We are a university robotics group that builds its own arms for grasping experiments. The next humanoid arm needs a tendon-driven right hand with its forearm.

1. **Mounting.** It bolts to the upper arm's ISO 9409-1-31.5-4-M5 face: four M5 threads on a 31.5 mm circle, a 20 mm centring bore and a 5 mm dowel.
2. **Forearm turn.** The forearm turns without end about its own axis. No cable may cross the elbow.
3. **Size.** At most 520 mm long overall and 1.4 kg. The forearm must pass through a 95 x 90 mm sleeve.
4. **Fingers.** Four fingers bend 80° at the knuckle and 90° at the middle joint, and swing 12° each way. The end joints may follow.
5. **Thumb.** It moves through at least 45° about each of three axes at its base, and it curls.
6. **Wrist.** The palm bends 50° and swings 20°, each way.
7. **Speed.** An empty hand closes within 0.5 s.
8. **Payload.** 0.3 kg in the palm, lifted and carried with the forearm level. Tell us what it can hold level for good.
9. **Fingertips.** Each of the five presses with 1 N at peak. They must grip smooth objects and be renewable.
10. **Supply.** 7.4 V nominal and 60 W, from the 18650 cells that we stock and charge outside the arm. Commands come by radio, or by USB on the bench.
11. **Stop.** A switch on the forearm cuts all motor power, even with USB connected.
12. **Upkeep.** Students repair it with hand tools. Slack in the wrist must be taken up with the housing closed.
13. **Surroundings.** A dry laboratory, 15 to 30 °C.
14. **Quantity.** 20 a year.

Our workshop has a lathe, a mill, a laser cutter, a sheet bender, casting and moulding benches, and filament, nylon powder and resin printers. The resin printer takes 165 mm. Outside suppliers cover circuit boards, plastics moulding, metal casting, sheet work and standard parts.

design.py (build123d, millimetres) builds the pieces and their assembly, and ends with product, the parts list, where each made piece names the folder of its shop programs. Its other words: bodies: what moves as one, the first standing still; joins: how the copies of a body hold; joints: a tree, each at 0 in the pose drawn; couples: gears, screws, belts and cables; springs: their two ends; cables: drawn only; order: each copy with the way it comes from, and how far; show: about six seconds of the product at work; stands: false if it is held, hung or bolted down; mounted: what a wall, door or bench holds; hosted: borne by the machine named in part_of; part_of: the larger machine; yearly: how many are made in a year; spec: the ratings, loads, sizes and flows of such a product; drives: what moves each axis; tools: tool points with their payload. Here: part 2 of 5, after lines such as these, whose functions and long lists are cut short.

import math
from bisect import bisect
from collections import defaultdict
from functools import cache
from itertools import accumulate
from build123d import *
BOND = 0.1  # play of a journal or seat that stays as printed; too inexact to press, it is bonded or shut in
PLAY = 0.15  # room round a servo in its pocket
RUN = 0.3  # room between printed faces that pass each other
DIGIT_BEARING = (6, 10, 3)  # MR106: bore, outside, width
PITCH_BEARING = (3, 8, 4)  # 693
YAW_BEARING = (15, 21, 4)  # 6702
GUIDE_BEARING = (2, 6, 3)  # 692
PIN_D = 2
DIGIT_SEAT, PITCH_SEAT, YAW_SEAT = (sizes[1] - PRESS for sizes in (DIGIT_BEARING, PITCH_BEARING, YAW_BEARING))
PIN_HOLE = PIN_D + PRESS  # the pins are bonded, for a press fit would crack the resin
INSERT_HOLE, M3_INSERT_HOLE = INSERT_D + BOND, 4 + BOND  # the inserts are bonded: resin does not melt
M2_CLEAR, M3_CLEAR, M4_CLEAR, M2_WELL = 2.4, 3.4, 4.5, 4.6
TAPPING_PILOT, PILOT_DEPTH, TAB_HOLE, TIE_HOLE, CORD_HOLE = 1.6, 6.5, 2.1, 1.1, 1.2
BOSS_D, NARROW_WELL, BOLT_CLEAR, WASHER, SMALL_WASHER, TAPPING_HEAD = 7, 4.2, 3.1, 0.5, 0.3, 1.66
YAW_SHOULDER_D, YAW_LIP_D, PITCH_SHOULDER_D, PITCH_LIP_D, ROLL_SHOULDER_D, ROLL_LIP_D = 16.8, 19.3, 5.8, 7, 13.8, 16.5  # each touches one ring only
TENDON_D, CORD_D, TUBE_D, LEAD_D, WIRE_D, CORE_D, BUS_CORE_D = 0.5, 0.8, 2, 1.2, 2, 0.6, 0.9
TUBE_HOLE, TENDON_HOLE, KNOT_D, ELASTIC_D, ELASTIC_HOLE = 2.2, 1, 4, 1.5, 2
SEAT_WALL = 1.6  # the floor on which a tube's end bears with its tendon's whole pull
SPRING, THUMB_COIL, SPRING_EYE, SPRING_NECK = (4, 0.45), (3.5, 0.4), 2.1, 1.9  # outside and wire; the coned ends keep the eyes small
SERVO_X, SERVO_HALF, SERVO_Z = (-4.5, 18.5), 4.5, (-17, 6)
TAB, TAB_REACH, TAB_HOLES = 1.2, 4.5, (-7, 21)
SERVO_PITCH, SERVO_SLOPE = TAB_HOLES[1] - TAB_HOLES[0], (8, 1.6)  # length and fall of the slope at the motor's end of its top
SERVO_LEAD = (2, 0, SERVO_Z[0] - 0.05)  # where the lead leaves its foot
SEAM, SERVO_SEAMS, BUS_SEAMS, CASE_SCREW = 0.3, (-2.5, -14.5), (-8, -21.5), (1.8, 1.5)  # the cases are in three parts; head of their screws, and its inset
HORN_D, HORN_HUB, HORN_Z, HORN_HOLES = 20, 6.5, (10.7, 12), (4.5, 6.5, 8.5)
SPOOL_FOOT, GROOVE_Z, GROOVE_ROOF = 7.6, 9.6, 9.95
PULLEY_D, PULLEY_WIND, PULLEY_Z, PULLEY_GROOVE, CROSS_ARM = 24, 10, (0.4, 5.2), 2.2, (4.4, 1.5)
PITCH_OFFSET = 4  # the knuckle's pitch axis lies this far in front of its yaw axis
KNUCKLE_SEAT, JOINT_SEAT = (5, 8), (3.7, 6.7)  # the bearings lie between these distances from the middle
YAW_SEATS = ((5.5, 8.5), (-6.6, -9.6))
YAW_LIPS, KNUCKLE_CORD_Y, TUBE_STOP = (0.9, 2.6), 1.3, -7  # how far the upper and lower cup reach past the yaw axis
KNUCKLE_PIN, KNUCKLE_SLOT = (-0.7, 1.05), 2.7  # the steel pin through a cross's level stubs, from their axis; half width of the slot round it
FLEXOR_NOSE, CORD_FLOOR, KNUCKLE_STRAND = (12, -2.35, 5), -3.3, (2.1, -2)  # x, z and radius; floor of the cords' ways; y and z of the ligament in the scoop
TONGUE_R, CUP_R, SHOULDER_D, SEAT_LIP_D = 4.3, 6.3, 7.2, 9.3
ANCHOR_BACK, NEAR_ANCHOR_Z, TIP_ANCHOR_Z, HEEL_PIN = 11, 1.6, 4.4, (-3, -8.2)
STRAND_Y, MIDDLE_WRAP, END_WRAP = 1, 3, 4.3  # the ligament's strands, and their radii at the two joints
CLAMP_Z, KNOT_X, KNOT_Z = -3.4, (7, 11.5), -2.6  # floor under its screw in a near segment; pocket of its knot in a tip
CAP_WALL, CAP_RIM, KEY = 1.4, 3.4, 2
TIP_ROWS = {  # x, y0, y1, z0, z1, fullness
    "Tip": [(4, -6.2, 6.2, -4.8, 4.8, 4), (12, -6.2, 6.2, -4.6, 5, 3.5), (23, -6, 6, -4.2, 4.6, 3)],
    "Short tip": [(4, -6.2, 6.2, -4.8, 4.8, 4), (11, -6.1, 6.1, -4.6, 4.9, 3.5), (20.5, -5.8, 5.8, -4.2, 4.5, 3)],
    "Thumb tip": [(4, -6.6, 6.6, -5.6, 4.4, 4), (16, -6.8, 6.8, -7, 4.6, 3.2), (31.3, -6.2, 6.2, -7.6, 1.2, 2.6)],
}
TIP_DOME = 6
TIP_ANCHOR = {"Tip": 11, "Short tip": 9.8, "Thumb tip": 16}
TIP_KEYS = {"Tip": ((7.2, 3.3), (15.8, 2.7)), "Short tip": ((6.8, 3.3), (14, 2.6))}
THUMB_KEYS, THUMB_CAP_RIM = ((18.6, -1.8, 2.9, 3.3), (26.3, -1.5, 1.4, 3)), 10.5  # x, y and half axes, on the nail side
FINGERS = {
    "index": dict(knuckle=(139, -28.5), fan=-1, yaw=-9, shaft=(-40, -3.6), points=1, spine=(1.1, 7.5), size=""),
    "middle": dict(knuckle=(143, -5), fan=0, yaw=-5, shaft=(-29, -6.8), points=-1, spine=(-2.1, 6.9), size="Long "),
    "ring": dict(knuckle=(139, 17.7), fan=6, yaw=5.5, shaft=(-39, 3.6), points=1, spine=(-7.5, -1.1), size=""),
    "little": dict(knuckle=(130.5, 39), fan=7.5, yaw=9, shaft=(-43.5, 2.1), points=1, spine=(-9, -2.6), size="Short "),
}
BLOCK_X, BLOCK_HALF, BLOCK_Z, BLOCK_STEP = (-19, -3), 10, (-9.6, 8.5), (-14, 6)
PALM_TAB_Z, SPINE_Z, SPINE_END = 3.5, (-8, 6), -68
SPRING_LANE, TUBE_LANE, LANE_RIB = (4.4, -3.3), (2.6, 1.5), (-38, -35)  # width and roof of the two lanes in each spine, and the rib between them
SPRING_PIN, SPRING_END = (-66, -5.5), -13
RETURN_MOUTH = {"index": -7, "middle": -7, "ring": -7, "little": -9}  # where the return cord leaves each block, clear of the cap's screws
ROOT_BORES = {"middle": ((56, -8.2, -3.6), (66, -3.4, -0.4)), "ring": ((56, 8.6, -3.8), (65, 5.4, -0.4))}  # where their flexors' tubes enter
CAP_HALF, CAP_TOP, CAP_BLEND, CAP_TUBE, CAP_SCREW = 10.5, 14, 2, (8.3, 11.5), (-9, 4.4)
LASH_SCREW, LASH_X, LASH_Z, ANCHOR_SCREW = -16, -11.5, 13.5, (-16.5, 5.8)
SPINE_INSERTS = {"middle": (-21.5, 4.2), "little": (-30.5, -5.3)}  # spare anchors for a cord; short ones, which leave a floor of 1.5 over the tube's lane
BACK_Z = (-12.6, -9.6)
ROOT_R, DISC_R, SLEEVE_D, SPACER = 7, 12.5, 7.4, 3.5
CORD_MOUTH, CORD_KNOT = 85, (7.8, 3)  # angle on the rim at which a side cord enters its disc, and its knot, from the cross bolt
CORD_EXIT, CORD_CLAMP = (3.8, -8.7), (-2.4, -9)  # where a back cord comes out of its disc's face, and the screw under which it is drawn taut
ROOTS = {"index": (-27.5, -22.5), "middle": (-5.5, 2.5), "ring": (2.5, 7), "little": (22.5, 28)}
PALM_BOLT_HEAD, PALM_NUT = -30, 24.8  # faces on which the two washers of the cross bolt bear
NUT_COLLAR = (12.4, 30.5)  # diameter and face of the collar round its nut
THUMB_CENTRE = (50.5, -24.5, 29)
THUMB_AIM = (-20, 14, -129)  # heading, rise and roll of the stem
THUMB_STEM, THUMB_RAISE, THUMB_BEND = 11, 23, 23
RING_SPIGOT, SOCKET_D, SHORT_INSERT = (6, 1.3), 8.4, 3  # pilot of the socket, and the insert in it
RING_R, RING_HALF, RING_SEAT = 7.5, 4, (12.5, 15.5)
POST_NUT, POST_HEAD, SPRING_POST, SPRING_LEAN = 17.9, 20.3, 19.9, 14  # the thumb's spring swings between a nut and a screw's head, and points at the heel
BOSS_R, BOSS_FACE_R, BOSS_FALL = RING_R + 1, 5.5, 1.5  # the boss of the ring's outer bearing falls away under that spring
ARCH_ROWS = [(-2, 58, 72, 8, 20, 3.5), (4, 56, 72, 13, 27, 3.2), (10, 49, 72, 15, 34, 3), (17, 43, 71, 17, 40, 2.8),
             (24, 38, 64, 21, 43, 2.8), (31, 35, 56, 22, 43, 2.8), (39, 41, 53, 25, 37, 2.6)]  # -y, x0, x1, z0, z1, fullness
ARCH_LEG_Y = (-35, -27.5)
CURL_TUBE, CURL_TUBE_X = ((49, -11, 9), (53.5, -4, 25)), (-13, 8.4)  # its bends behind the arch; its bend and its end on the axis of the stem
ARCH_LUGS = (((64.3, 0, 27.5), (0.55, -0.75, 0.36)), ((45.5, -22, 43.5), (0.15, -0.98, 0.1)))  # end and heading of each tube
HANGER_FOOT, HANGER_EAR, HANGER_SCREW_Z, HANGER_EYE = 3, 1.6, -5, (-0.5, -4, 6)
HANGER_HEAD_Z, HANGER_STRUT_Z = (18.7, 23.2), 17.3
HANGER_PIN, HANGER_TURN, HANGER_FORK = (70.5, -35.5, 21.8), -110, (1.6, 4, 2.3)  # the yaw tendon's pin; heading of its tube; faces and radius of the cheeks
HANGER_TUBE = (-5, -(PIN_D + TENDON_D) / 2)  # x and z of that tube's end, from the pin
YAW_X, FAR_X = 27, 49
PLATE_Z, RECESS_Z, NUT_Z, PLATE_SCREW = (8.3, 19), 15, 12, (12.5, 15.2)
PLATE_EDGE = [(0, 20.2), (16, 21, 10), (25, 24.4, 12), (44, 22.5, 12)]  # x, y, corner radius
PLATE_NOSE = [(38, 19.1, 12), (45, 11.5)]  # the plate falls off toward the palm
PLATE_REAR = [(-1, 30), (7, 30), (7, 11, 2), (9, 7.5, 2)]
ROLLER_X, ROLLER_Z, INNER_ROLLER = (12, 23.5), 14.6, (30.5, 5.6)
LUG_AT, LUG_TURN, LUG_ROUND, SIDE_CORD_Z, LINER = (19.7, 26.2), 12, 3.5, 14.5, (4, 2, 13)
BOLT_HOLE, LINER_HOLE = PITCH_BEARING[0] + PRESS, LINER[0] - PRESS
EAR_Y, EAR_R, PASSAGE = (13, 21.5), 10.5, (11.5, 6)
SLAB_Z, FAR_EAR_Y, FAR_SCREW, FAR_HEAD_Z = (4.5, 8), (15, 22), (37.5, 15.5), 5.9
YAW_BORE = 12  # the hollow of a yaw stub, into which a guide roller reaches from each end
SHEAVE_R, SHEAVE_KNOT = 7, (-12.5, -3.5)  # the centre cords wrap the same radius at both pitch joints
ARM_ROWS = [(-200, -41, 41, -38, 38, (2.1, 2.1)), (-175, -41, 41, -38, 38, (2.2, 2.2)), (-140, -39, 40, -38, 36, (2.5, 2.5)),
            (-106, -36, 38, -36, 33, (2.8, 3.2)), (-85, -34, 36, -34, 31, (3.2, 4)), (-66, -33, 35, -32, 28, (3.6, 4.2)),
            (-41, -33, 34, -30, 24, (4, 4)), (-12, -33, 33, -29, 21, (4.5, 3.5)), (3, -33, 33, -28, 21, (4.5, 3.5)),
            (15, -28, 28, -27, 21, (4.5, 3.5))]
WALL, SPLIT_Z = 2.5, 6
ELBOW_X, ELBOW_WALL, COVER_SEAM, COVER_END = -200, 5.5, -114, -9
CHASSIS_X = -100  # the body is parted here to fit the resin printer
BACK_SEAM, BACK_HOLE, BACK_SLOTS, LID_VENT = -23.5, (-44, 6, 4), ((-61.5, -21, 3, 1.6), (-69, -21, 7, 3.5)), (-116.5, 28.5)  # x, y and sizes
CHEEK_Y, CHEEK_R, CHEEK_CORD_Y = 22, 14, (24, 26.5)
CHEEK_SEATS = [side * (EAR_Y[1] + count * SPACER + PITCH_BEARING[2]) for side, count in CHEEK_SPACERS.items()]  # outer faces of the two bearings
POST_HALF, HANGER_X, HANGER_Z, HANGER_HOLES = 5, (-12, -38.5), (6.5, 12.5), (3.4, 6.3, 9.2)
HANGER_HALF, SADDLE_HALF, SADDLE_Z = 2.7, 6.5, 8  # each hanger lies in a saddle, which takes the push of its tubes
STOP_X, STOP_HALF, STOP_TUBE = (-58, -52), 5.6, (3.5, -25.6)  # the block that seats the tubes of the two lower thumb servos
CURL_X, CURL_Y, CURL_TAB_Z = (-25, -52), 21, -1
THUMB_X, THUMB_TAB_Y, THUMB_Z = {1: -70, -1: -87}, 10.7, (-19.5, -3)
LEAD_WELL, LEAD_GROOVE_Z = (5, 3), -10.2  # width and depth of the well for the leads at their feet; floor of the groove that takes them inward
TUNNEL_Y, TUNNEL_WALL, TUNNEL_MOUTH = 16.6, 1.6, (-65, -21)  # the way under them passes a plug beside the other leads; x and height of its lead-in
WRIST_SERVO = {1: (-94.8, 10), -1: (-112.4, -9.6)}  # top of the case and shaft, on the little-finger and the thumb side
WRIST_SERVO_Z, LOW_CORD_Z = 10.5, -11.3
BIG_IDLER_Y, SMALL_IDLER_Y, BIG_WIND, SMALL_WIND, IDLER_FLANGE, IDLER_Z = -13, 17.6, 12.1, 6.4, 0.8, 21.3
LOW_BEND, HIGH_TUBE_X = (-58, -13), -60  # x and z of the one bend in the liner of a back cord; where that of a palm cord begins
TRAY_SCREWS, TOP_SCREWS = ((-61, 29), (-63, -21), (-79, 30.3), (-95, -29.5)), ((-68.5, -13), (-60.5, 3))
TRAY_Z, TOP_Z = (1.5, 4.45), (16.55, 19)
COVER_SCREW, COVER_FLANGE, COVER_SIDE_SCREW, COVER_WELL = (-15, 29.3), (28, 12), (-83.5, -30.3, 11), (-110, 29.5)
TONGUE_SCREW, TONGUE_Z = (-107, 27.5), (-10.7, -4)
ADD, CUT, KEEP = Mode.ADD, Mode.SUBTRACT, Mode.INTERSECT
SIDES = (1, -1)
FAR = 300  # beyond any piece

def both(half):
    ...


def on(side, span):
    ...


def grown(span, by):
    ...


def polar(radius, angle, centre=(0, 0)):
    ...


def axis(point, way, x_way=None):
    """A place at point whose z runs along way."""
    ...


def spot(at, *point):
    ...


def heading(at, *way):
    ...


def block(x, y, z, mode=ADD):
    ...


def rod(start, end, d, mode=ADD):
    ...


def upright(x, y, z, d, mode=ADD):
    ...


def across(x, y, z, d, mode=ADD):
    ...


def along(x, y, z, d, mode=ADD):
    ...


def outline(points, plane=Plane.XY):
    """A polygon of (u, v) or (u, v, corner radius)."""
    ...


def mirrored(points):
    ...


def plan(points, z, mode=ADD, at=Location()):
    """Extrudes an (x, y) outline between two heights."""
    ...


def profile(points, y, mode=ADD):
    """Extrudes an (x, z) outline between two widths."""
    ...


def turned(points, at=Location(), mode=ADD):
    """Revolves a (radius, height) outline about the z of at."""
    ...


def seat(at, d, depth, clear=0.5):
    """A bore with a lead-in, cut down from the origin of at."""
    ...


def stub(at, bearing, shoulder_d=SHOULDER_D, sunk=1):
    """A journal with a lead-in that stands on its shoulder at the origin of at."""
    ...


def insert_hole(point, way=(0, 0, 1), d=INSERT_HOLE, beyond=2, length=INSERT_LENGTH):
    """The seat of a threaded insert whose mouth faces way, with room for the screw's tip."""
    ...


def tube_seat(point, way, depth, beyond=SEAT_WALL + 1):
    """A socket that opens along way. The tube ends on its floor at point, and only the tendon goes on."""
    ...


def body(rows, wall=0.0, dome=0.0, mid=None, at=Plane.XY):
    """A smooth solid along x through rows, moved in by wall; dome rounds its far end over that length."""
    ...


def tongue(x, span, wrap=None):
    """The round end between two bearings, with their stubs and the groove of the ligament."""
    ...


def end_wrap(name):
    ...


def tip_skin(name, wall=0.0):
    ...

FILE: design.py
def tip_keys(name, gap=0.0):
    """The bosses that stand through the cap and keep it on."""
    with BuildSketch() as keys:
        if name in TIP_KEYS:
            with Locations(*[(x, side * y) for x, y in TIP_KEYS[name] for side in SIDES]):
                RectangleRounded(KEY + 2 * gap, KEY + 2 * gap, 0.4 + gap)
        else:
            for x, y, long, wide in THUMB_KEYS:
                with Locations((x, y)):
                    Ellipse(long + gap, wide + gap)
    return keys.sketch


@cache
def make_tip(name):
    """A tongue, the anchors of flexor and ligament, and the keys of the cap."""
    way, anchor = 1 if name in TIP_KEYS else -1, TIP_ANCHOR[name]
    with BuildPart() as keys:
        extrude(tip_keys(name), amount=way * 12)
        add(tip_skin(name, -CAP_WALL + 0.1), mode=KEEP)
    with BuildPart() as part:
        add(tip_skin(name))
        add(keys.part)
        block((0, 5), both(JOINT_SEAT[0] - RUN), (-3.6, 3.6))
        for side in SIDES:
            across(0, on(side, (JOINT_SEAT[0] - RUN, 9)), 0, 2 * (CUP_R + RUN), CUT)
        block((0, 4.8), both(9), (3.6, 9), CUT)
        tongue(0, JOINT_SEAT, end_wrap(name))
        block((2, anchor), both(STRAND_Y + 0.6), (2.9, 9), CUT)
        block((anchor - 7, anchor), both(1), (TIP_ANCHOR_Z - 2.6, 9), CUT)  # down to the insert's waist
        block(KNOT_X, both(2), (-9, KNOT_Z + 1.4), CUT)
        for y in both(STRAND_Y):
            along((2.8, KNOT_X[0] + 1), y, KNOT_Z, CORD_HOLE, CUT)
        insert_hole((anchor, 0, TIP_ANCHOR_Z), beyond=0)
        upright(anchor, 0, (TIP_ANCHOR_Z, 9), INSERT_HOLE, CUT)
    return part.part


def cap_rim(name):
    return CAP_RIM if name in TIP_KEYS else THUMB_CAP_RIM


@cache
def cap_skin(name, proud=0.0):
    """The outside of a soft cap, with the bead of its rim."""
    (x, y0, y1, z0, z1, n), *rest = TIP_ROWS[name]
    rim, bead = cap_rim(name), 0.6
    if name not in TIP_KEYS:
        y0, y1, z0, z1, n = -6.7, 6.7, -6.4, 4.5, 3.6
    rows = [(rim, y0 - bead, y1 + bead, z0 - bead, z1 + bead, n), (rim + 1, y0 - bead, y1 + bead, z0 - bead, z1 + bead, n), (rim + 4.5, y0, y1, z0 - 0.1, z1, n)]
    return body(rows + rest, -CAP_WALL - proud, TIP_DOME)


def cap_windows(name):
    with BuildPart() as part:
        extrude(tip_keys(name, 0.05), amount=12 if name in TIP_KEYS else -12)
        if name in TIP_KEYS:
            upright(TIP_ANCHOR[name], 0, (0, 12), 2.4)
    return part.part


def cap_mouth(name):
    """What the end joint needs free at the rim of a finger's cap."""
    with BuildPart() as part:
        profile([(0, 3.2), (4.2, 3.2), (5.4, 1), (6.9, -2), (6.9, -12), (0, -12)], both(12))
        block((0, 4.2), both(JOINT_SEAT[1] + 0.1), (0, 4.6))
    return part.part


@cache
def make_cap(name):
    """The soft cap, stretched over the tip's keys."""
    with BuildPart() as part:
        add(cap_skin(name))
        add(tip_skin(name), mode=CUT)
        add(cap_windows(name), mode=CUT)
        if name in TIP_KEYS:
            add(cap_mouth(name), mode=CUT)
    return part.part


@cache
def make_knuckle_cross():
    """Upright stubs for yaw, level ones for pitch. Flexor and ligament turn under a steel pin, in an open slot, and so stay within 0.6 of the pitch axis."""
    x, z = PITCH_OFFSET + KNUCKLE_PIN[0], KNUCKLE_PIN[1]
    with BuildPart() as part:
        upright(0, 0, (YAW_SEATS[1][0] + RUN, YAW_SEATS[0][0] - RUN), 2 * TONGUE_R)
        block((0, PITCH_OFFSET), both(TONGUE_R - 0.3), both(TONGUE_R - 0.3))
        tongue(PITCH_OFFSET, KNUCKLE_SEAT)
        for (foot, _), way in zip(YAW_SEATS, SIDES):
            stub(axis((0, 0, foot), (0, 0, way)), DIGIT_BEARING)
        turned([(0, -5), (2.4, -5), (0.7, -0.8, 4), (0.7, x), (0, x)], axis((0, 0, 0), (1, 0, 0)), CUT)
        profile([(x - 1.6, -1.2), (x - 1.6, z + 1.5), (SHOULDER_D / 2 + 0.1, z + 2.3), (SHOULDER_D / 2 + 0.1, YAW_SEATS[0][0]), (9, YAW_SEATS[0][0]), (9, -2.6), (x, -1.2)],
                both(KNUCKLE_SLOT), CUT)
        across(x, both(KNUCKLE_SEAT[1]), z, PIN_HOLE, CUT)
        for side in SIDES:  # the ligament's strands rise through the upper stub
            upright(0, side * KNUCKLE_CORD_Y, (z + 0.8, YAW_SEATS[0][1]), CORD_HOLE, CUT)
            rod((-0.2, side * KNUCKLE_CORD_Y, z + 1.6), (x - 0.6, side * KNUCKLE_STRAND[0], -0.4), CORD_HOLE, CUT)
    return part.part


# ---------------------------------------------------------------- thumb base
THUMB_BASE = Pos(*THUMB_CENTRE) * Rot(0, 0, THUMB_AIM[0]) * Rot(0, -THUMB_AIM[1], 0) * Rot(THUMB_AIM[2], 0, 0)


@cache
def make_thumb_ring():
    """Swings about z in the arch; the pitch piece rolls in its bore, along x."""
    with BuildPart() as part:
        along(both(RING_HALF), 0, 0, 2 * RING_R)
        chamfer(part.edges().filter_by(GeomType.CIRCLE), 0.8)
        upright(0, 0, (0, RING_SEAT[0] - 1), SHOULDER_D)
        upright(0, 0, (-RING_R, 0), 2 * RING_HALF - 0.2)
        stub(Pos(0, 0, RING_SEAT[0]), DIGIT_BEARING)
        along(both(RING_HALF), 0, 0, SEAT_LIP_D, CUT)
        for side in SIDES:
            seat(axis((side * RING_HALF, 0, 0), (side, 0, 0)), DIGIT_SEAT, DIGIT_BEARING[2])
        foot = -RING_R - RING_SPIGOT[1]
        upright(0, 0, (foot, -RING_R), RING_SPIGOT[0])
        upright(0, 0, (foot, foot + SHORT_INSERT), INSERT_HOLE, CUT)
    return part.part


@cache
def make_thumb_socket():
    """The ring's outer journal. It goes in through the arch, is bonded over the ring's spigot, and is clamped by the nut of the spring's post."""
    with BuildPart() as part:
        upright(0, 0, (1 - RING_SEAT[0], -RING_R), SOCKET_D)
        stub(axis((0, 0, -RING_SEAT[0]), (0, 0, -1)), DIGIT_BEARING)
        upright(0, 0, (-POST_NUT, -RING_SEAT[1]), DIGIT_BEARING[0] - 0.7)
        upright(0, 0, (-RING_R - RING_SPIGOT[1], -RING_R), RING_SPIGOT[0] + BOND, CUT)
        upright(0, 0, (-POST_NUT, 0), M2_CLEAR, CUT)
    return part.part


@cache
def make_thumb_pitch_piece():
    """The stem that rolls in the ring, with the stubs of the pitch joint. The flexor's tube ends in it, and the ligament is knotted over its tongue."""
    bore = DIGIT_BEARING[0] - BOND
    with BuildPart() as part:
        turned([(0, -RING_HALF), (bore / 2 - 0.3, -RING_HALF), (bore / 2, 0.3 - RING_HALF), (bore / 2, RING_HALF), (SHOULDER_D / 2, RING_HALF),
                (SHOULDER_D / 2, THUMB_STEM), (0, THUMB_STEM)], axis((0, 0, 0), (1, 0, 0)))
        tongue(THUMB_STEM, KNUCKLE_SEAT)
        turned([(0, -RING_HALF), (TUBE_HOLE / 2 + 0.4, -RING_HALF), (TUBE_HOLE / 2, 1 - RING_HALF), (TUBE_HOLE / 2, CURL_TUBE_X[1]), (CORD_HOLE / 2, CURL_TUBE_X[1]),
                (CORD_HOLE / 2, THUMB_STEM), (0, THUMB_STEM)], axis((0, 0, 0), (1, 0, 0)), CUT)
        fan = [(-1.1, 0.7), (0.5, 0.7, 3), (5, 3.2), (5, -5.7), (3.5, -5.7), (0, -0.7, 2), (-1.1, -0.7)]  # the cords swing in it, about the axis
        profile([(THUMB_STEM + x, *rest) for x, *rest in fan], both(KNUCKLE_SLOT), CUT)
        for y in both(KNUCKLE_STRAND[0] - 0.1):
            upright(THUMB_STEM - 0.4, y, (0, TONGUE_R), CORD_HOLE, CUT)
    return part.part


# ---------------------------------------------------------------- palm
def section_frame(finger):
    return Pos(*FINGERS[finger]["knuckle"]) * Rot(0, 0, FINGERS[finger]["fan"])


def palm_servos(finger):
    """Front and rear servo; the rear one's tab lies on the front one's."""
    (x, y), turn = FINGERS[finger]["shaft"], 90 - 90 * FINGERS[finger]["points"]
    return [section_frame(finger) * Pos(x - k * SERVO_PITCH, y, PALM_TAB_Z + k * TAB) * Rot(0, 0, turn) for k in (0, 1)]


def tab_screws(finger):
    """x of each screw through the tabs, the height of its post, and the tabs under its head."""
    x, way = FINGERS[finger]["shaft"][0], FINGERS[finger]["points"]
    front = x + max(way * h for h in TAB_HOLES)
    screws = [(front, PALM_TAB_Z, 1), (front - SERVO_PITCH, PALM_TAB_Z, 2), (front - 2 * SERVO_PITCH, PALM_TAB_Z + TAB, 1)]
    return screws if finger in ("index", "ring") else screws[:2]


def anchor_sides(finger):
    return {"index": (1,), "ring": (-1,)}.get(finger, SIDES)


def spine_y(finger):
    return sum(FINGERS[finger]["spine"]) / 2


def outward(finger):
    """The side of its spine on which a section's servos stand."""
    return math.copysign(1, FINGERS[finger]["shaft"][1] - spine_y(finger))


def cord_anchor(finger, side):
    """Mouth and end of a side cord's bore in the disc of an outer section."""
    y, (x, z), (u, v) = sum(ROOTS[finger]) / 2, polar(DISC_R, CORD_MOUTH), CORD_KNOT if side > 0 else CORD_EXIT
    return (FAR_X + x, y, side * z), (FAR_X + u, y, v)


def cord_clamp(finger):
    """The back cord's screw, on the outer face of that disc."""
    face = max(ROOTS[finger], key=abs)
    return axis((FAR_X + CORD_CLAMP[0], face, CORD_CLAMP[1]), (0, face, 0), (1, 0, 0))


def servo_pocket(at):
    with Locations(at):
        block(grown(SERVO_X, PLAY), both(SERVO_HALF + PLAY), (SERVO_Z[0] - PLAY, SERVO_Z[1] + 1), CUT)
        block(grown(SERVO_X, TAB_REACH + PLAY), both(SERVO_HALF + PLAY), (0, TAB + 0.1), CUT)


@cache
def make_palm_section(finger):
    """Knuckle block, spine with the posts of two servos, and the root on the cross bolt."""
    at, (_, y), spine, screws = section_frame(finger), FINGERS[finger]["shaft"], FINGERS[finger]["spine"], tab_screws(finger)
    root, middle, out = ROOTS[finger], spine_y(finger), outward(finger)
    rear = min(SPINE_END, screws[-1][0] - 2.5)
    with BuildPart() as part:
        # root
        if finger in ("index", "little"):
            across(FAR_X, root, 0, 2 * DISC_R)
        else:
            across(FAR_X, root, 0, 2 * ROOT_R + 1.4 * (finger == "middle"))
            way = 1 if finger == "ring" else -1
            across(FAR_X, (ROOTS["ring"][0], way * (FAR_EAR_Y[0] - 0.6)), 0, SLEEVE_D)
            across(FAR_X, (ROOTS["ring"][0], way * FAR_EAR_Y[0]), 0, PITCH_SHOULDER_D)
        ends = [tuple(spot(at, SPINE_END + 1, v, 0))[:2] for v in spine]
        plan([(FAR_X, root[0]), (FAR_X + 12, root[0]), *ends, (FAR_X + 12, root[1]), (FAR_X, root[1])], (-6.5, SPINE_Z[1]))
        plan([(BLOCK_X[0], -BLOCK_HALF, 2), (BLOCK_X[1], -BLOCK_HALF, 1), (BLOCK_X[1], BLOCK_HALF, 1), (BLOCK_X[0], BLOCK_HALF, 2)], BLOCK_Z, at=at)
        with Locations(at):
            block((SPINE_END, BLOCK_X[0] + 3), spine, SPINE_Z)
            block((screws[0][0] - 3, BLOCK_X[0] + 3), (middle, y + out * SERVO_HALF), (SPINE_Z[0], PALM_TAB_Z))
            for x, top, _ in screws[1:]:
                block((x - 2.5, x + 2.5), (middle, y + out * SERVO_HALF), (SPINE_Z[0] if x > SPINE_END - 1 else -3, top))
            if rear < SPINE_END:
                block((rear, SPINE_END), spine, (-3, SPINE_Z[1]))
            block((BLOCK_X[0] - 1, BLOCK_STEP[0]), both(BLOCK_HALF + 1), (BLOCK_STEP[1], BLOCK_Z[1]), CUT)
            # cups of the yaw bearings, and room for the cross
            for foot, top in YAW_SEATS:
                upright(0, 0, (foot - math.copysign(0.8, foot), top), 2 * CUP_R + 0.4)
            block((YAW_LIPS[0], 9), both(BLOCK_HALF), (YAW_SEATS[1][0], BLOCK_Z[1]), CUT)
            block((YAW_LIPS[1], 9), both(BLOCK_HALF), BLOCK_Z, CUT)
            block((-5, 1), both(BLOCK_HALF + 1), (YAW_SEATS[1][0] + 0.8, YAW_SEATS[0][0] - 0.8), CUT)
            block((-2, 1), both(BLOCK_HALF + 1), (YAW_SEATS[1][0], YAW_SEATS[0][0]), CUT)
            upright(0, 0, BLOCK_Z, SEAT_LIP_D, CUT)
            # the return spring stretches in the lower lane, and the flexor's tube lies above it, on a rib
            lane, tube_lane = ([middle + v for v in both(width / 2)] for width, _ in (SPRING_LANE, TUBE_LANE))
            block((SPRING_PIN[0] + SPRING_NECK - RUN, SPRING_END), lane, (BLOCK_Z[0], SPRING_LANE[1]), CUT)
            block((SPINE_END - 1, SPRING_END), (middle - 1.6, middle + 1.6), (BLOCK_Z[0], SPRING_LANE[1] - RUN), CUT)
            for x in ((SPINE_END + 8, LANE_RIB[0]), (LANE_RIB[1], BLOCK_X[0] - 1)):
                block(x, tube_lane, (BLOCK_Z[0], TUBE_LANE[1]), CUT)
            along(LANE_RIB, middle, 0, TUBE_HOLE, CUT)
            if finger not in ROOT_BORES:
                block((SPINE_END + 8, SPINE_END + 20), (middle, middle - out * 6), (SPRING_LANE[1] - RUN, TUBE_LANE[1]), CUT)
            rod((BLOCK_X[0] - 4, middle, 0), (TUBE_STOP, 0, 0), TUBE_HOLE, CUT)
            along((TUBE_STOP - 1, 0), 0, 0, CORD_HOLE, CUT)
            rod((SPRING_END - 0.8, middle, SPRING_PIN[1]), (RETURN_MOUTH[finger], 0, BLOCK_Z[0] - 0.4), 1.6, CUT)
            across(SPRING_PIN[0], grown(spine, 0.1), SPRING_PIN[1], PIN_HOLE, CUT)
            for side in SIDES:
                upright(CAP_SCREW[0], side * CAP_SCREW[1], BLOCK_Z, M2_CLEAR, CUT)
            for side in anchor_sides(finger):
                upright(ANCHOR_SCREW[0], side * ANCHOR_SCREW[1], (BLOCK_STEP[1] - 4.5, BLOCK_STEP[1]), TAPPING_PILOT, CUT)
            if finger in SPINE_INSERTS:
                insert_hole((*SPINE_INSERTS[finger], SPINE_Z[1]), beyond=0, length=SHORT_INSERT)
            for x, top, _ in screws:
                upright(x, y, (top - PILOT_DEPTH, top), TAPPING_PILOT, CUT)
            block((screws[0][0] - 3, screws[0][0] + 2.3), (y - SERVO_HALF - PLAY, y + SERVO_HALF + PLAY), (PALM_TAB_Z, BLOCK_Z[1]), CUT)
        for (foot, top), way in zip(YAW_SEATS, SIDES):
            seat(at * axis((0, 0, top), (0, 0, way)), DIGIT_SEAT, abs(top - foot))
        if finger == "middle":
            thumb_arch()
            block((61, 67.2), (-16, -5), (PALM_TAB_Z + 2 * TAB + 0.1, 8))  # lip over the rear tab
            turned([(SHEAVE_R - 0.4, -0.7), (ROOT_R + 1, -0.7), (ROOT_R + 1, 0.7), (SHEAVE_R - 0.4, 0.7)], axis((FAR_X, 0, 0), (0, 1, 0)), CUT)
            block((62, 66), both(2.2), (-SHEAVE_R - 2.2, 0))
            for side in SIDES:  # one centre cord is knotted behind its hole, the other goes on to a screw by the knuckle
                along((FAR_X + 4, 74), 0, side * SHEAVE_R, 1.6, CUT)
        if finger == "little":
            with Locations(palm_servos(finger)[1]):  # the tail, under which the rear tab slides
                block((-15, SERVO_X[0] - PLAY), (-5, 5), (TAB + 0.1, 4.5))
                block((-15, SERVO_X[0] - TAB_REACH - PLAY), (-5, 5), (0, 4.5))
                upright(0, 0, (SPOOL_FOOT - RUN, HORN_Z[1]), HORN_D + 1, CUT)
            across(FAR_X, (root[1], NUT_COLLAR[1]), 0, NUT_COLLAR[0])
            across(FAR_X, (PALM_NUT, NUT_COLLAR[1]), 0, 9, CUT)
        if finger == "index":
            with Locations(at):
                across(screws[1][0], (y - SERVO_HALF, y + 2), HANGER_SCREW_Z, TAPPING_PILOT, CUT)
        if finger in ROOT_BORES:
            bends = [*map(Vector, ROOT_BORES[finger]), spot(at, SPINE_END + 9, middle, 0)]
            for start, end in zip(bends, bends[1:]):
                rod(start - (end - start).normalized(), end, TUBE_LANE[0], CUT)
        else:  # each side cord enters the rim by a flared hole: that of the palm side is knotted in a pocket, that of the back comes out to its screw
            clamp = cord_clamp(finger)
            for side, d in zip(SIDES, (KNOT_D, 2 * CORD_D)):
                mouth, end = map(Vector, cord_anchor(finger, side))
                rod(mouth + (mouth - end).normalized() * 2, end, CORD_HOLE, CUT)
                turned([(0, -1.6), (CORD_HOLE / 2, -1.6), (1.3, 0.4), (1.3, 2), (0, 2)], axis(mouth, mouth - end), CUT)
                across(end.X, (0.96 * end.Y, clamp.position.Y), end.Z, d, CUT)
            insert_hole(clamp.position, heading(clamp, 0, 0, 1))
        for servo in palm_servos(finger):
            servo_pocket(servo)
        across(FAR_X, both(40), 0, BOLT_CLEAR, CUT)
    return part.part

def thumb_arch():
    """Rises from the middle spine, holds the thumb's ring, and comes down on the cross bolt."""
    with BuildPart() as arch:
        add(body(ARCH_ROWS, at=Plane((0, 0, 0), (0, -1, 0), (0, 0, 1))))
        plan([(57.5, -5.3, 2), (71.5, -6.8, 2), (71.5, 1.7, 2), (57.5, 1.7, 2)], (4, 17))
        profile([polar(8, 195, (FAR_X, 0)), (FAR_X - 5, -8, 5), (FAR_X + 8.5, -8, 7), (FAR_X + 7.5, 6, 8), (FAR_X + 2, 30), (FAR_X - 10, 30)], ARCH_LEG_Y)
        with Locations(THUMB_BASE):
            upright(0, 0, (RING_SEAT[0] - 1, RING_SEAT[1] + 2), 2 * RING_R)
        turned([(0, -RING_SEAT[1]), (BOSS_FACE_R, -RING_SEAT[1]), (BOSS_R, BOSS_FALL - RING_SEAT[1]), (BOSS_R, 1 - RING_SEAT[0]), (0, 1 - RING_SEAT[0])], THUMB_BASE)
        for (point, way), ahead in zip(ARCH_LUGS, (SEAT_WALL, 2 * SEAT_WALL)):
            rod(Vector(point) - Vector(way) * (5 - ahead) - (0, 0, 1.2), Vector(point) + Vector(way) * ahead - (0, 0, 1.2), 7)
        upright(*ARCH_LUGS[0][0][:2], (17, ARCH_LUGS[0][0][2] - 1.5), 6.4)
        with Locations(THUMB_BASE):
            room = RING_SEAT[0] - RUN
            block(both(20), both(16), (-RING_SEAT[1] - 12, -RING_SEAT[1]), CUT)
            upright(0, 0, both(room), 2 * RING_R + 2, CUT)
            upright(0, 0, (-RING_SEAT[1], RING_SEAT[1] + 0.5), SEAT_LIP_D, CUT)
        with BuildPart(mode=CUT):  # the round mouth in which the thumb swings
            with Locations(THUMB_BASE):
                block(both(30), (-6, 22), both(room))
                with Locations((12, -3, 0)):
                    Sphere(17)
            plan([(-2, -6), (1, -9), (4, -20), (30, -20), (30, 22), (2, 22), (-3, 8)], both(room), KEEP, THUMB_BASE)
        plan([(-20, -4), (0, -4), (0, 9), (-20, 12)], both(5), CUT, THUMB_BASE)
        seat(THUMB_BASE * axis((0, 0, -RING_SEAT[1]), (0, 0, -1)), DIGIT_SEAT, DIGIT_BEARING[2])
        seat(THUMB_BASE * axis((0, 0, RING_SEAT[0]), (0, 0, -1)), DIGIT_BEARING[1] + BOND, DIGIT_BEARING[2])
        for point, way in ARCH_LUGS:
            tube_seat(point, -Vector(way), 8)
        point, way = map(Vector, ARCH_LUGS[1])  # from here a sleeve leads the roll tendon over the arch's shoulder
        tube_seat(point + way * SEAT_WALL, way, 2 * SEAT_WALL)
        for end in (CURL_TUBE[0], spot(THUMB_BASE, CURL_TUBE_X[0], 0, 0)):
            rod(CURL_TUBE[1], end, 2 * TUBE_D + 0.6, CUT)
        across(FAR_X, (ARCH_LEG_Y[0], PALM_BOLT_HEAD), 0, 9, CUT)
        across(FAR_X + CORD_CLAMP[0], ARCH_LEG_Y, CORD_CLAMP[1], 5.6, CUT)
        profile([(25, 36.4), (47.9, 23.4, 4), (52.6, 13), (25, 13)], (-25, 0), CUT)  # room of the wrist plate when the wrist is bent
        profile([(25, 36.4), (40, 27.7, 2), (40, 13), (25, 13)], (-40, -25), CUT)
    add(arch.part)


@cache
def make_knuckle_cap():
    """Guides the two knuckle tendons; its screw holds the lashing and the ligament of the knuckle."""
    foot, rear, front = BLOCK_Z[1], BLOCK_STEP[0], BLOCK_X[1]
    with BuildPart() as part:
        profile([(rear, foot), (front, foot), (front, CAP_TOP + 1, 0.8), (front - 2.6, CAP_TOP + 1, 0.8), (front - 3.4, CAP_TOP), (rear, CAP_TOP, 1)], both(CAP_HALF))
        plan(mirrored([(rear - 1, CAP_HALF, 2.5), (front, CAP_HALF, 1.5)]), (foot, CAP_TOP + 2), KEEP)
        for side in SIDES:  # its top falls off to each side
            edge, ridge = side * CAP_HALF, CAP_TOP + 1
            slope = [(edge + side, ridge - CAP_BLEND - 1), (edge + side, ridge + 1), (edge - side * (CAP_BLEND + 1), ridge + 1)]
            extrude(outline(slope, Plane.YZ.offset(rear)), amount=front - rear, mode=CUT)
        upright(LASH_SCREW, 0, (foot, LASH_Z), 6.4)
        insert_hole((LASH_SCREW, 0, LASH_Z), beyond=1)
        across(LASH_X, both(CAP_HALF), CAP_TOP + 0.2, CORD_HOLE, CUT)
        rod((front + 1, 0, foot + 1), (LASH_X - 0.5, 0, CAP_TOP + 0.3), 2, CUT)
        for side in SIDES:
            along((rear - 1, front), side * CAP_TUBE[0], CAP_TUBE[1], TUBE_HOLE, CUT)
            insert_hole((CAP_SCREW[0], side * CAP_SCREW[1], foot), (0, 0, -1), beyond=0.6)
    return part.part


@cache
def make_back_of_hand():
    """Bridges the four knuckle blocks, so that the sections move as one."""
    with BuildPart() as part:
        rear = [tuple(spot(section_frame(f), BLOCK_STEP[0], side * 8.5, 0))[:2] for f in FINGERS for side in (-1, 1)]
        front = [tuple(spot(section_frame(f), CAP_SCREW[0] + 3.5, side * 8.5, 0))[:2] for f in FINGERS for side in (-1, 1)]
        plan([(*p, 1.2) for p in rear + front[::-1]], BACK_Z)
        for finger in FINGERS:
            with Locations(section_frame(finger)):
                block((BLOCK_X[0], 0), both(1.8), (BACK_Z[1] - 1, BACK_Z[1]), CUT)
                for side in SIDES:
                    upright(CAP_SCREW[0], side * CAP_SCREW[1], BACK_Z, M2_CLEAR, CUT)
    return part.part


def hanger_foot():
    """The hanger's screw, on the outer face of the post between the index servos."""
    return section_frame("index") * axis((tab_screws("index")[1][0], FINGERS["index"]["shaft"][1] - SERVO_HALF, HANGER_SCREW_Z), (0, -1, 0), (1, 0, 0))


HANGER_GUIDE = Pos(*HANGER_PIN) * Rot(0, 0, HANGER_TURN)  # x runs along the tube, y along the pin


@cache
def make_thumb_hanger():
    """Reaches over the index servos with the tube of the thumb's yaw tendon, which turns up round a steel pin, and holds its elastic."""
    foot, tabs, (gap, cheek, radius), (low, top) = hanger_foot(), PALM_TAB_Z + 2 * TAB - HANGER_SCREW_Z, HANGER_FORK, HANGER_HEAD_Z
    with BuildPart() as part:
        roof, strut = top - HANGER_SCREW_Z, HANGER_STRUT_Z - HANGER_SCREW_Z
        plan([(-3.5, -5.7, 1), (2.3, -5.7, 1), (1, roof), (-19, roof), (-19, strut), (-9.5, strut, 1.5), (-9.5, 13, 8)], (PLAY, HANGER_FOOT + 1), at=foot)
        with Locations(foot):
            block(both(2.2), both(2.8), (0, HANGER_FOOT))
            block(both(2.2), (tabs, tabs + HANGER_EAR), (-SERVO_HALF - 2.5, 1))
            x, y, z = HANGER_EYE
            block((x - 2.3, x + 2.3), (y - 1.5, y + 1.5), (HANGER_FOOT, z + 2.3))
        plan([(72.5, -24, 2), (80, -23, 3), (86, -23.5, 5), (90.5, -29, 5), (92.6, -38), (73, -38), (68.8, -31.5, 1)], HANGER_HEAD_Z)
        with Locations(HANGER_GUIDE):
            block((HANGER_TUBE[0] - 1, 0), both(cheek), (low - HANGER_PIN[2], top - HANGER_PIN[2]))
            across(0, both(cheek), 0, 2 * radius)
            block((HANGER_TUBE[0] + SEAT_WALL, 9), both(gap), both(9), CUT)
            across(0, both(cheek), 0, PIN_HOLE, CUT)
        with Locations(foot):
            across(x, (y - 1.5, y + 1.5), z, ELASTIC_HOLE, CUT)
            across(0, (tabs, tabs + HANGER_EAR), -SERVO_HALF, TAB_HOLE, CUT)
            across(0, (tabs + HANGER_EAR, 30), -SERVO_HALF, NARROW_WELL, CUT)
            upright(0, 0, (0, HANGER_FOOT), M2_CLEAR, CUT)
            upright(0, 0, (HANGER_FOOT, 9), M2_WELL, CUT)
        with Locations(palm_servos("index")[0]):
            upright(0, 0, (SPOOL_FOOT - 1, 30), HORN_D + 1, CUT)
        tube_seat(spot(HANGER_GUIDE, HANGER_TUBE[0], 0, HANGER_TUBE[1]), heading(HANGER_GUIDE, -1, 0, 0), 12)
    return part.part


# ---------------------------------------------------------------- wrist
def lug_frame(side):
    return Pos(LUG_AT[0], side * LUG_AT[1], SIDE_CORD_Z) * Rot(0, 0, side * LUG_TURN)


@cache
def make_wrist_plate(nuts):
    """The plate of the palm side takes the screws' heads, that of the back their nuts."""
    with BuildPart() as part:
        plan(mirrored(PLATE_EDGE), PLATE_Z)
        fillet([e for e in part.edges().group_by(Axis.Z)[-1] if e.center().X > 1], 1.5)
        profile([(0, PLATE_Z[0]), (0, PLATE_Z[1] + 0.1), *PLATE_NOSE, (PLATE_NOSE[1][0], PLATE_Z[0])], both(FAR), KEEP)
        plan(mirrored(PLATE_REAR), PLATE_Z, CUT)
        for side in SIDES:
            with BuildPart():  # a lug, rounded about its liner
                plan([(-4, -4 * side), (4, -4 * side), (4, 5.4 * side, 0.8), (-4, 5.4 * side, 0.8)], (-5, 3.6), at=lug_frame(side))
                ring = [(-4 * side, -5), (5.4 * side, -5, LUG_ROUND), (5.4 * side, 3.6, LUG_ROUND), (-4 * side, 3.6)]
                extrude(outline(ring, Plane(lug_frame(side) * Plane.YZ.location)), amount=5, both=True, mode=KEEP)
            with Locations(lug_frame(side)):
                along((-7, 12), 0, 0, LINER_HOLE, CUT)
        plan(mirrored([(6.9, 17), (6.9, 10.2, 5.2), (35, 7.2, 7)]), (RECESS_Z, PLATE_Z[1]), CUT)  # the recess leaves a round arm under each screw
        block((15, 19.7), both(8), (RECESS_Z, PLATE_Z[1] - 1))
        along((14, 21), 0, ROLLER_Z + 3.4, TUBE_HOLE, CUT)
        seat(axis((YAW_X, 0, PLATE_Z[0]), (0, 0, -1)), YAW_BEARING[1] + BOND, YAW_BEARING[2])
        upright(YAW_X, 0, (PLATE_Z[0], PLATE_Z[0] + YAW_BEARING[2] + 0.4), YAW_LIP_D, CUT)
        upright(YAW_X, 0, PLATE_Z, 3, CUT)
        for x in ROLLER_X:  # slots of the guide rollers' pins
            block((x - 3.4, x + 3.4), both(1.8), (ROLLER_Z - 3.4, PLATE_Z[1]), CUT)
            across(x, both(8.1), ROLLER_Z, PIN_D + 0.06, CUT)
            block((x - 1.03, x + 1.03), both(8.1), (ROLLER_Z, PLATE_Z[1]), CUT)
        for y in both(PLATE_SCREW[1]):
            upright(PLATE_SCREW[0], y, PLATE_Z, M4_CLEAR, CUT)
            if nuts:
                with BuildSketch(Plane.XY.offset(PLATE_Z[1])), Locations((PLATE_SCREW[0], y)):
                    RegularPolygon(3.6, 6, major_radius=False)
                extrude(amount=NUT_Z - PLATE_Z[1], mode=CUT)
    return part.part


@cache
def make_wrist_middle():
    """The spacer between the plates: a short tunnel with two ears on the near bolt."""
    half = PLATE_Z[0]
    with BuildPart() as part:
        profile([(7, 14), (-4, EAR_R, 8), (-EAR_R - 0.5, 3, 5), (-EAR_R - 0.5, -3, 5), (-4, -EAR_R, 8), (7, -14), (7, -half), (17, -half), (17, half), (7, half)], both(EAR_Y[1]))
        plan(mirrored([(-12, 19.5), (-3, EAR_Y[0], 6), (8.8, PASSAGE[0]), (8.8, 0)]), both(20), CUT)
        for side in SIDES:
            plan([(-12, side * 18.5), (-5, side * EAR_Y[1]), (-5, side * 23), (-12, side * 23)], both(20), CUT)
        block((0, 20), both(PASSAGE[0]), both(PASSAGE[1]), CUT)
        upright(YAW_X, 0, both(half), 22.6, CUT)
        for y in both(PLATE_SCREW[1]):
            upright(PLATE_SCREW[0], y, both(half), M4_CLEAR, CUT)
        across(0, both(EAR_Y[1]), 0, BOLT_HOLE, CUT)
    return part.part


def far_slab(way):
    """One of the two floors of the far wrist body, with its hollow yaw stub and the pocket of a guide roller."""
    z = on(way, SLAB_Z)
    upright(YAW_X, 0, z, 21.6)
    plan(mirrored([(YAW_X - 4, 10), (34.5, 19, 3), (40.5, 19), (40.5, 0)]), z)
    stub(axis((YAW_X, 0, way * PLATE_Z[0]), (0, 0, way)), YAW_BEARING, YAW_SHOULDER_D)
    upright(YAW_X, 0, on(way, (SLAB_Z[1], 14)), YAW_BORE, CUT)
    block((YAW_X - 1.5, INNER_ROLLER[0] + 3.4), both(1.8), on(way, (0, SLAB_Z[1])), CUT)


@cache
def make_far_wrist_body():
    """Turns between the plates and carries the palm's cross bolt."""
    with BuildPart() as part:
        far_slab(-1)
        for side in SIDES:
            plan([(31.5, side * 13), (35, side * 19, 2), (41, side * FAR_EAR_Y[1]), (43, side * FAR_EAR_Y[1]), (43, side * FAR_EAR_Y[0]), (40.5, side * 12)], (-SLAB_Z[1], SLAB_Z[0]))
        with BuildPart():  # ears of the far pitch bearings
            profile([(40.8, -SLAB_Z[1]), (FAR_X + 6, -SLAB_Z[1], 8), (FAR_X + 13, 0, 3), (FAR_X + 6, SLAB_Z[1], 8), (40.8, SLAB_Z[1])], both(FAR_EAR_Y[1]))
            plan(mirrored([(40, FAR_EAR_Y[0]), (FAR_X + 6, FAR_EAR_Y[0], 6), (FAR_X + 14, FAR_EAR_Y[1] - 1)]), both(9), CUT)
        for side in SIDES:
            across(FAR_X, on(side, FAR_EAR_Y), 0, PITCH_LIP_D, CUT)
            seat(axis((FAR_X, side * FAR_EAR_Y[0], 0), (0, -side, 0)), PITCH_BEARING[1] + BOND, PITCH_BEARING[2])
            insert_hole((FAR_SCREW[0], side * FAR_SCREW[1], SLAB_Z[0]))
        roller_pin(-1)
    return part.part


@cache
def make_spacer():
    """Between a pitch bearing's inner ring and the piece that the bolt clamps to it."""
    with BuildPart() as part:
        upright(0, 0, (0, SPACER), PITCH_SHOULDER_D)
        upright(0, 0, (0, SPACER), BOLT_CLEAR, CUT)
    return part.part


def roller_pin(way):
    """A blind hole between two bosses, entered from the thumb side."""
    x, z = INNER_ROLLER
    for side in SIDES:
        across(x, (side * 1.8, side * 6 + 1.5 * (side > 0)), way * z, 4.4)
    across(x, (-6, -FAR_EAR_Y[1]), way * z, PIN_D + 0.6, CUT)
    across(x, both(6), way * z, PIN_HOLE, CUT)


@cache
def make_far_wrist_cap():
    """Upper floor of the far wrist body"""
    with BuildPart() as part:
        far_slab(1)
        roller_pin(1)
        for y in both(FAR_SCREW[1]):
            upright(FAR_SCREW[0], y, SLAB_Z, M2_CLEAR, CUT)
            upright(FAR_SCREW[0], y, (FAR_HEAD_Z, SLAB_Z[1]), NARROW_WELL, CUT)
    return part.part


# ---------------------------------------------------------------- forearm
@cache
def arm_skin(wall=0.0):
    return body(ARM_ROWS, wall, mid=0)


def curl_servo(row, side):
    """The four that curl the fingers point inward and share the screw through their inner tabs."""
    return axis((CURL_X[row], side * CURL_Y, CURL_TAB_Z + TAB * (side < 0)), (0, 0, 1), (0, -side, 0))


def thumb_servo(layer, side):
    """The four that work the thumb lie flat, their spools in the middle."""
    return axis((THUMB_X[side], side * THUMB_TAB_Y, THUMB_Z[layer]), (0, -side, 0), (-side, 0, 0))


def wrist_servo(side):
    return axis((*WRIST_SERVO[side], WRIST_SERVO_Z), (-1, 0, 0), (0, side, 0))


def pulley_x(side):
    return WRIST_SERVO[side][0] - PULLEY_GROOVE


def low_cord_y(side):
    return WRIST_SERVO[side][1] + side * PULLEY_WIND


BIG_IDLER, SMALL_IDLER = (pulley_x(1) + BIG_WIND, BIG_IDLER_Y), (pulley_x(-1) + SMALL_WIND, SMALL_IDLER_Y)
ROLLER_WIND, TUBE_Z = (GUIDE_BEARING[1] + CORD_D) / 2, CURL_TAB_Z + TAB / 2 + GROOVE_Z


def high_cord(side):
    """Where the cord of a pulley leaves its idler, and where it enters the cheek on the far side."""
    (x, y), wind = (BIG_IDLER, BIG_WIND) if side > 0 else (SMALL_IDLER, SMALL_WIND)
    return Vector(x, y - side * wind, IDLER_Z), Vector(COVER_END - 1, -side * CHEEK_CORD_Y[0], SIDE_CORD_Z)


def low_cord(side):
    """The corner under a pulley, the bend, and the mouth in the cheek."""
    y = side * CHEEK_CORD_Y[1]
    return Vector(pulley_x(side), low_cord_y(side), LOW_CORD_Z), Vector(LOW_BEND[0], y, LOW_BEND[1]), Vector(-3.2, y, -SIDE_CORD_Z)


def low_roller(side):
    """The roller in that corner; x points at the bend, and y runs along its pin."""
    corner, bend, _ = low_cord(side)
    return axis(corner, (0, 0, 1), (bend.X - corner.X, bend.Y - corner.Y, 0)) * Pos(ROLLER_WIND, 0, ROLLER_WIND)


def at_x(start, end, x):
    return start + (end - start) * ((x - start.X) / (end.X - start.X))


def low_cord_ways():
    """Bores for the liners of the two back cords, and a notch a side for the thumb servos' leads."""
    for side in SIDES:
        corner, bend, mouth = low_cord(side)
        rod(corner, at_x(corner, bend, bend.X + 0.6), TUBE_HOLE, CUT)
        rod(at_x(bend, mouth, bend.X - 0.6), at_x(bend, mouth, 0), TUBE_HOLE, CUT)
        block((CHASSIS_X, -84), on(side, (9.6, 13.9)), (LOW_CORD_Z - 0.9, TRAY_Z[0]), CUT)


@cache
def make_chassis():
    """Front length of the body, with the wrist's cheeks and six servo pockets."""
    rear, bed = CHASSIS_X + 3, THUMB_Z[0] - SERVO_HALF
    with BuildPart() as room:
        add(arm_skin(WALL))
        block((rear, 20), both(FAR), both(FAR), KEEP)
        for side in SIDES:
            block((-19, 20), on(side, (CHEEK_Y, FAR)), both(FAR), CUT)
            block((rear, -57), on(side, (6, FAR)), (bed - 0.6, TRAY_Z[0]), CUT)
            block((rear, -57), on(side, (TUNNEL_Y, FAR)), (-FAR, bed), CUT)
            for row, x in enumerate(CURL_X):
                block((x - SERVO_HALF, x + SERVO_HALF), on(side, (CURL_Y + SERVO_HALF, FAR)), (-FAR, curl_servo(row, side).position.Z), CUT)
        block((-57, -19), both(2.35), (-FAR, CURL_TAB_Z), CUT)
    with BuildPart() as part:
        add(arm_skin())
        profile([(CHASSIS_X, -40), (-17, -40), (-15, -24, 3), (-4, -22.5, 6), (-2, -CHEEK_R - 0.1), (-2, 0), (-3, CHEEK_R - 0.4), (-3, 18, 1.5), (COVER_END, 18.5), (COVER_END, SPLIT_Z), (CHASSIS_X, SPLIT_Z)], both(FAR), KEEP)
        with BuildPart():  # round ends of the cheeks
            across(0, both(40), 0, 2 * CHEEK_R)
            block((COVER_END, 20), both(FAR), both(FAR), KEEP)
            add(arm_skin(), mode=KEEP)
        add(room.part, mode=CUT)
        block((-13, 20), both(CHEEK_Y), both(FAR), CUT)
        # centre post with the sheave of the two centre cords
        profile([(-19, -27), (-15, -23), (-10, -13, 4), (-1, -13, 2), (5.6, -5), (5.6, 5), (-1, 13, 2), (COVER_END, 13), (COVER_END, SADDLE_Z), (-18, SADDLE_Z), (-19, 2)], both(POST_HALF))
        across(0, both(POST_HALF), 0, 2 * SHEAVE_R + 1.4)
        with BuildPart(mode=CUT):  # both cords lie on the sheave as far as its back, at every angle of the wrist
            block((-SHEAVE_R - 0.9, 8), both(0.7), both(14))
            across(0, both(1), 0, 2 * SHEAVE_R - CORD_D, CUT)
        for side in SIDES:
            block((-6.7, -2), both(1.6), on(side, (SHEAVE_R + 0.7, 14)), CUT)
        rod((-SHEAVE_R - 0.3, 0, 0), (SHEAVE_KNOT[0], 0, SHEAVE_KNOT[1]), 2 * CORD_D + 0.4, CUT)
        across(SHEAVE_KNOT[0], both(POST_HALF), SHEAVE_KNOT[1], KNOT_D, CUT)
        # saddles of the two hangers, and the seats of the lower thumb tubes
        block([HANGER_X[1] + x for x in both(SADDLE_HALF)], both(POST_HALF), (CURL_TAB_Z - 3, SADDLE_Z))
        for x in HANGER_X:
            block(grown((x, x), HANGER_HALF + BOND / 2), both(POST_HALF), (HANGER_Z[0], SADDLE_Z), CUT)
            insert_hole((x, 0, HANGER_Z[0]))
        block(STOP_X, both(STOP_HALF), (STOP_TUBE[1] - 4, STOP_TUBE[1] + 2.4))
        for y in both(STOP_TUBE[0]):
            tube_seat((STOP_X[0] + SEAT_WALL, y, STOP_TUBE[1]), (1, 0, 0), STOP_X[1] - STOP_X[0])
        # near pitch bearings
        across(0, both(40), 0, PITCH_LIP_D, CUT)
        for side, y in zip((-1, 1), CHEEK_SEATS):
            across(0, (y, side * 40), 0, 13, CUT)
            seat(axis((0, y, 0), (0, side, 0)), PITCH_SEAT, PITCH_BEARING[2])
            seat(axis((0, side * POST_HALF, 0), (0, side, 0)), PITCH_BEARING[1] + BOND, PITCH_BEARING[2])
        block((pulley_x(-1), CHASSIS_X - 4), (-18, -14.2), TONGUE_Z)
        for side in SIDES:
            # tongues that lie in the rear body
            block((pulley_x(-1), CHASSIS_X + 1), on(side, (17.5, 31)), TONGUE_Z)
            upright(TONGUE_SCREW[0], side * TONGUE_SCREW[1], TONGUE_Z, M3_CLEAR, CUT)
            # thumb servos drop into one pocket a side
            with Locations(thumb_servo(0, side)):
                up = heading(thumb_servo(0, side).inverse(), 0, 0, 1).Y
                block(grown(SERVO_X, PLAY), on(up, (-SERVO_HALF, 40)), (SERVO_Z[0] - PLAY, SERVO_Z[1] + 1), CUT)
                block(grown(SERVO_X, TAB_REACH + PLAY), on(up, (-SERVO_HALF, 40)), (-PLAY, TAB + PLAY), CUT)
            tab_end = max(spot(thumb_servo(0, side), x, 0, 0).X for x in grown(SERVO_X, TAB_REACH + PLAY))  # the front tab's slot opens into the tunnel's lead-in
            block((TUNNEL_MOUTH[0], tab_end), on(side, grown((THUMB_TAB_Y - TAB, THUMB_TAB_Y), PLAY)), (bed - 1, bed), CUT)
            x, y, _ = spot(thumb_servo(0, side), *SERVO_LEAD)
            block(grown((x, x), LEAD_WELL[0] / 2), (y, y + side * LEAD_WELL[1]), (THUMB_Z[0] - 2, TRAY_Z[0]), CUT)
            with BuildPart(mode=CUT):  # the tunnel through which the front servos' plugs are drawn to the cells' bay
                add(arm_skin(TUNNEL_WALL))
                profile([(CHASSIS_X - 1, -40), (-50, -40), (-50, TUNNEL_MOUTH[1]), (-57, TUNNEL_MOUTH[1]), (TUNNEL_MOUTH[0], bed - 0.6), (CHASSIS_X - 1, bed - 0.6)],
                        on(side, (STOP_HALF, TUNNEL_Y)), KEEP)
            for row, x in enumerate(CURL_X):
                servo_pocket(curl_servo(row, side))
                top = curl_servo(row, side).position.Z
                upright(x, side * (CURL_Y - TAB_HOLES[0]), (top - PILOT_DEPTH, top), TAPPING_PILOT, CUT)
            insert_hole((COVER_SCREW[0], side * COVER_SCREW[1], SPLIT_Z))
            along((COVER_END, 0), side * CHEEK_CORD_Y[0], SIDE_CORD_Z, TUBE_HOLE, CUT)
            with Locations(low_roller(side)):  # slot of a back cord's roller; its pin comes from the middle
                block(both(ROLLER_WIND + 0.6), both(GUIDE_BEARING[2] / 2 + 0.2), (-ROLLER_WIND - 0.6, 12), CUT)
                across(0, both(5), 0, PIN_HOLE, CUT)
                across(0, on(-side, (5, 16)), 0, PIN_D + 0.6, CUT)
        for x in CURL_X:
            upright(x, 0, (CURL_TAB_Z - PILOT_DEPTH, CURL_TAB_Z), TAPPING_PILOT, CUT)
        block((CHASSIS_X, WRIST_SERVO[1][0]), (-3, 24), (-2, SPLIT_Z), CUT)
        block((CHASSIS_X, rear), (-32.7, 0), (TRAY_Z[0], SPLIT_Z), CUT)
        for x, y in TRAY_SCREWS:
            insert_hole((x, y, TRAY_Z[0]))
        low_cord_ways()
        # the back: a drain, two slots by the front end of a thumb servo, and the line behind the cheeks
        upright(*BACK_HOLE[:2], (-40, STOP_TUBE[1]), BACK_HOLE[2], CUT)
        for x, y, length, width in BACK_SLOTS:
            with BuildSketch(Plane.XY.offset(bed)), Locations((x, y)):
                SlotOverall(length, width, rotation=90)
            extrude(amount=-20, mode=CUT)
        with BuildPart(mode=CUT):
            block(grown([BACK_SEAM] * 2, SEAM), both(40), (-40, -CHEEK_R))
            add(arm_skin(SEAM), mode=CUT)
    return part.part


@cache
def make_lower_insert():
    """Lies between the two layers of thumb servos and carries the cords of the back."""
    z = (THUMB_Z[0] + SERVO_HALF, THUMB_Z[1] - SERVO_HALF)
    with BuildPart() as part:
        for side in SIDES:
            x = [THUMB_X[side] - side * v for v in SERVO_X]
            block(x, on(side, (THUMB_TAB_Y - SERVO_Z[1], THUMB_TAB_Y - SERVO_Z[0])), z)
            block((min(x) + 2.5, max(x) - 2.5), on(side, (8, 18)), z, CUT)
            x, y, _ = spot(thumb_servo(0, side), *SERVO_LEAD)  # the groove of their two leads, above the cord
            block(grown((x, x), LEAD_WELL[0] / 2 - 0.5), (side * 17, y), (LEAD_GROOVE_Z, z[1]), CUT)
        block((-80.6, -76.4), both(5), (sum(z) / 2 - 1.4, sum(z) / 2 + 1.4))
        low_cord_ways()
    return part.part
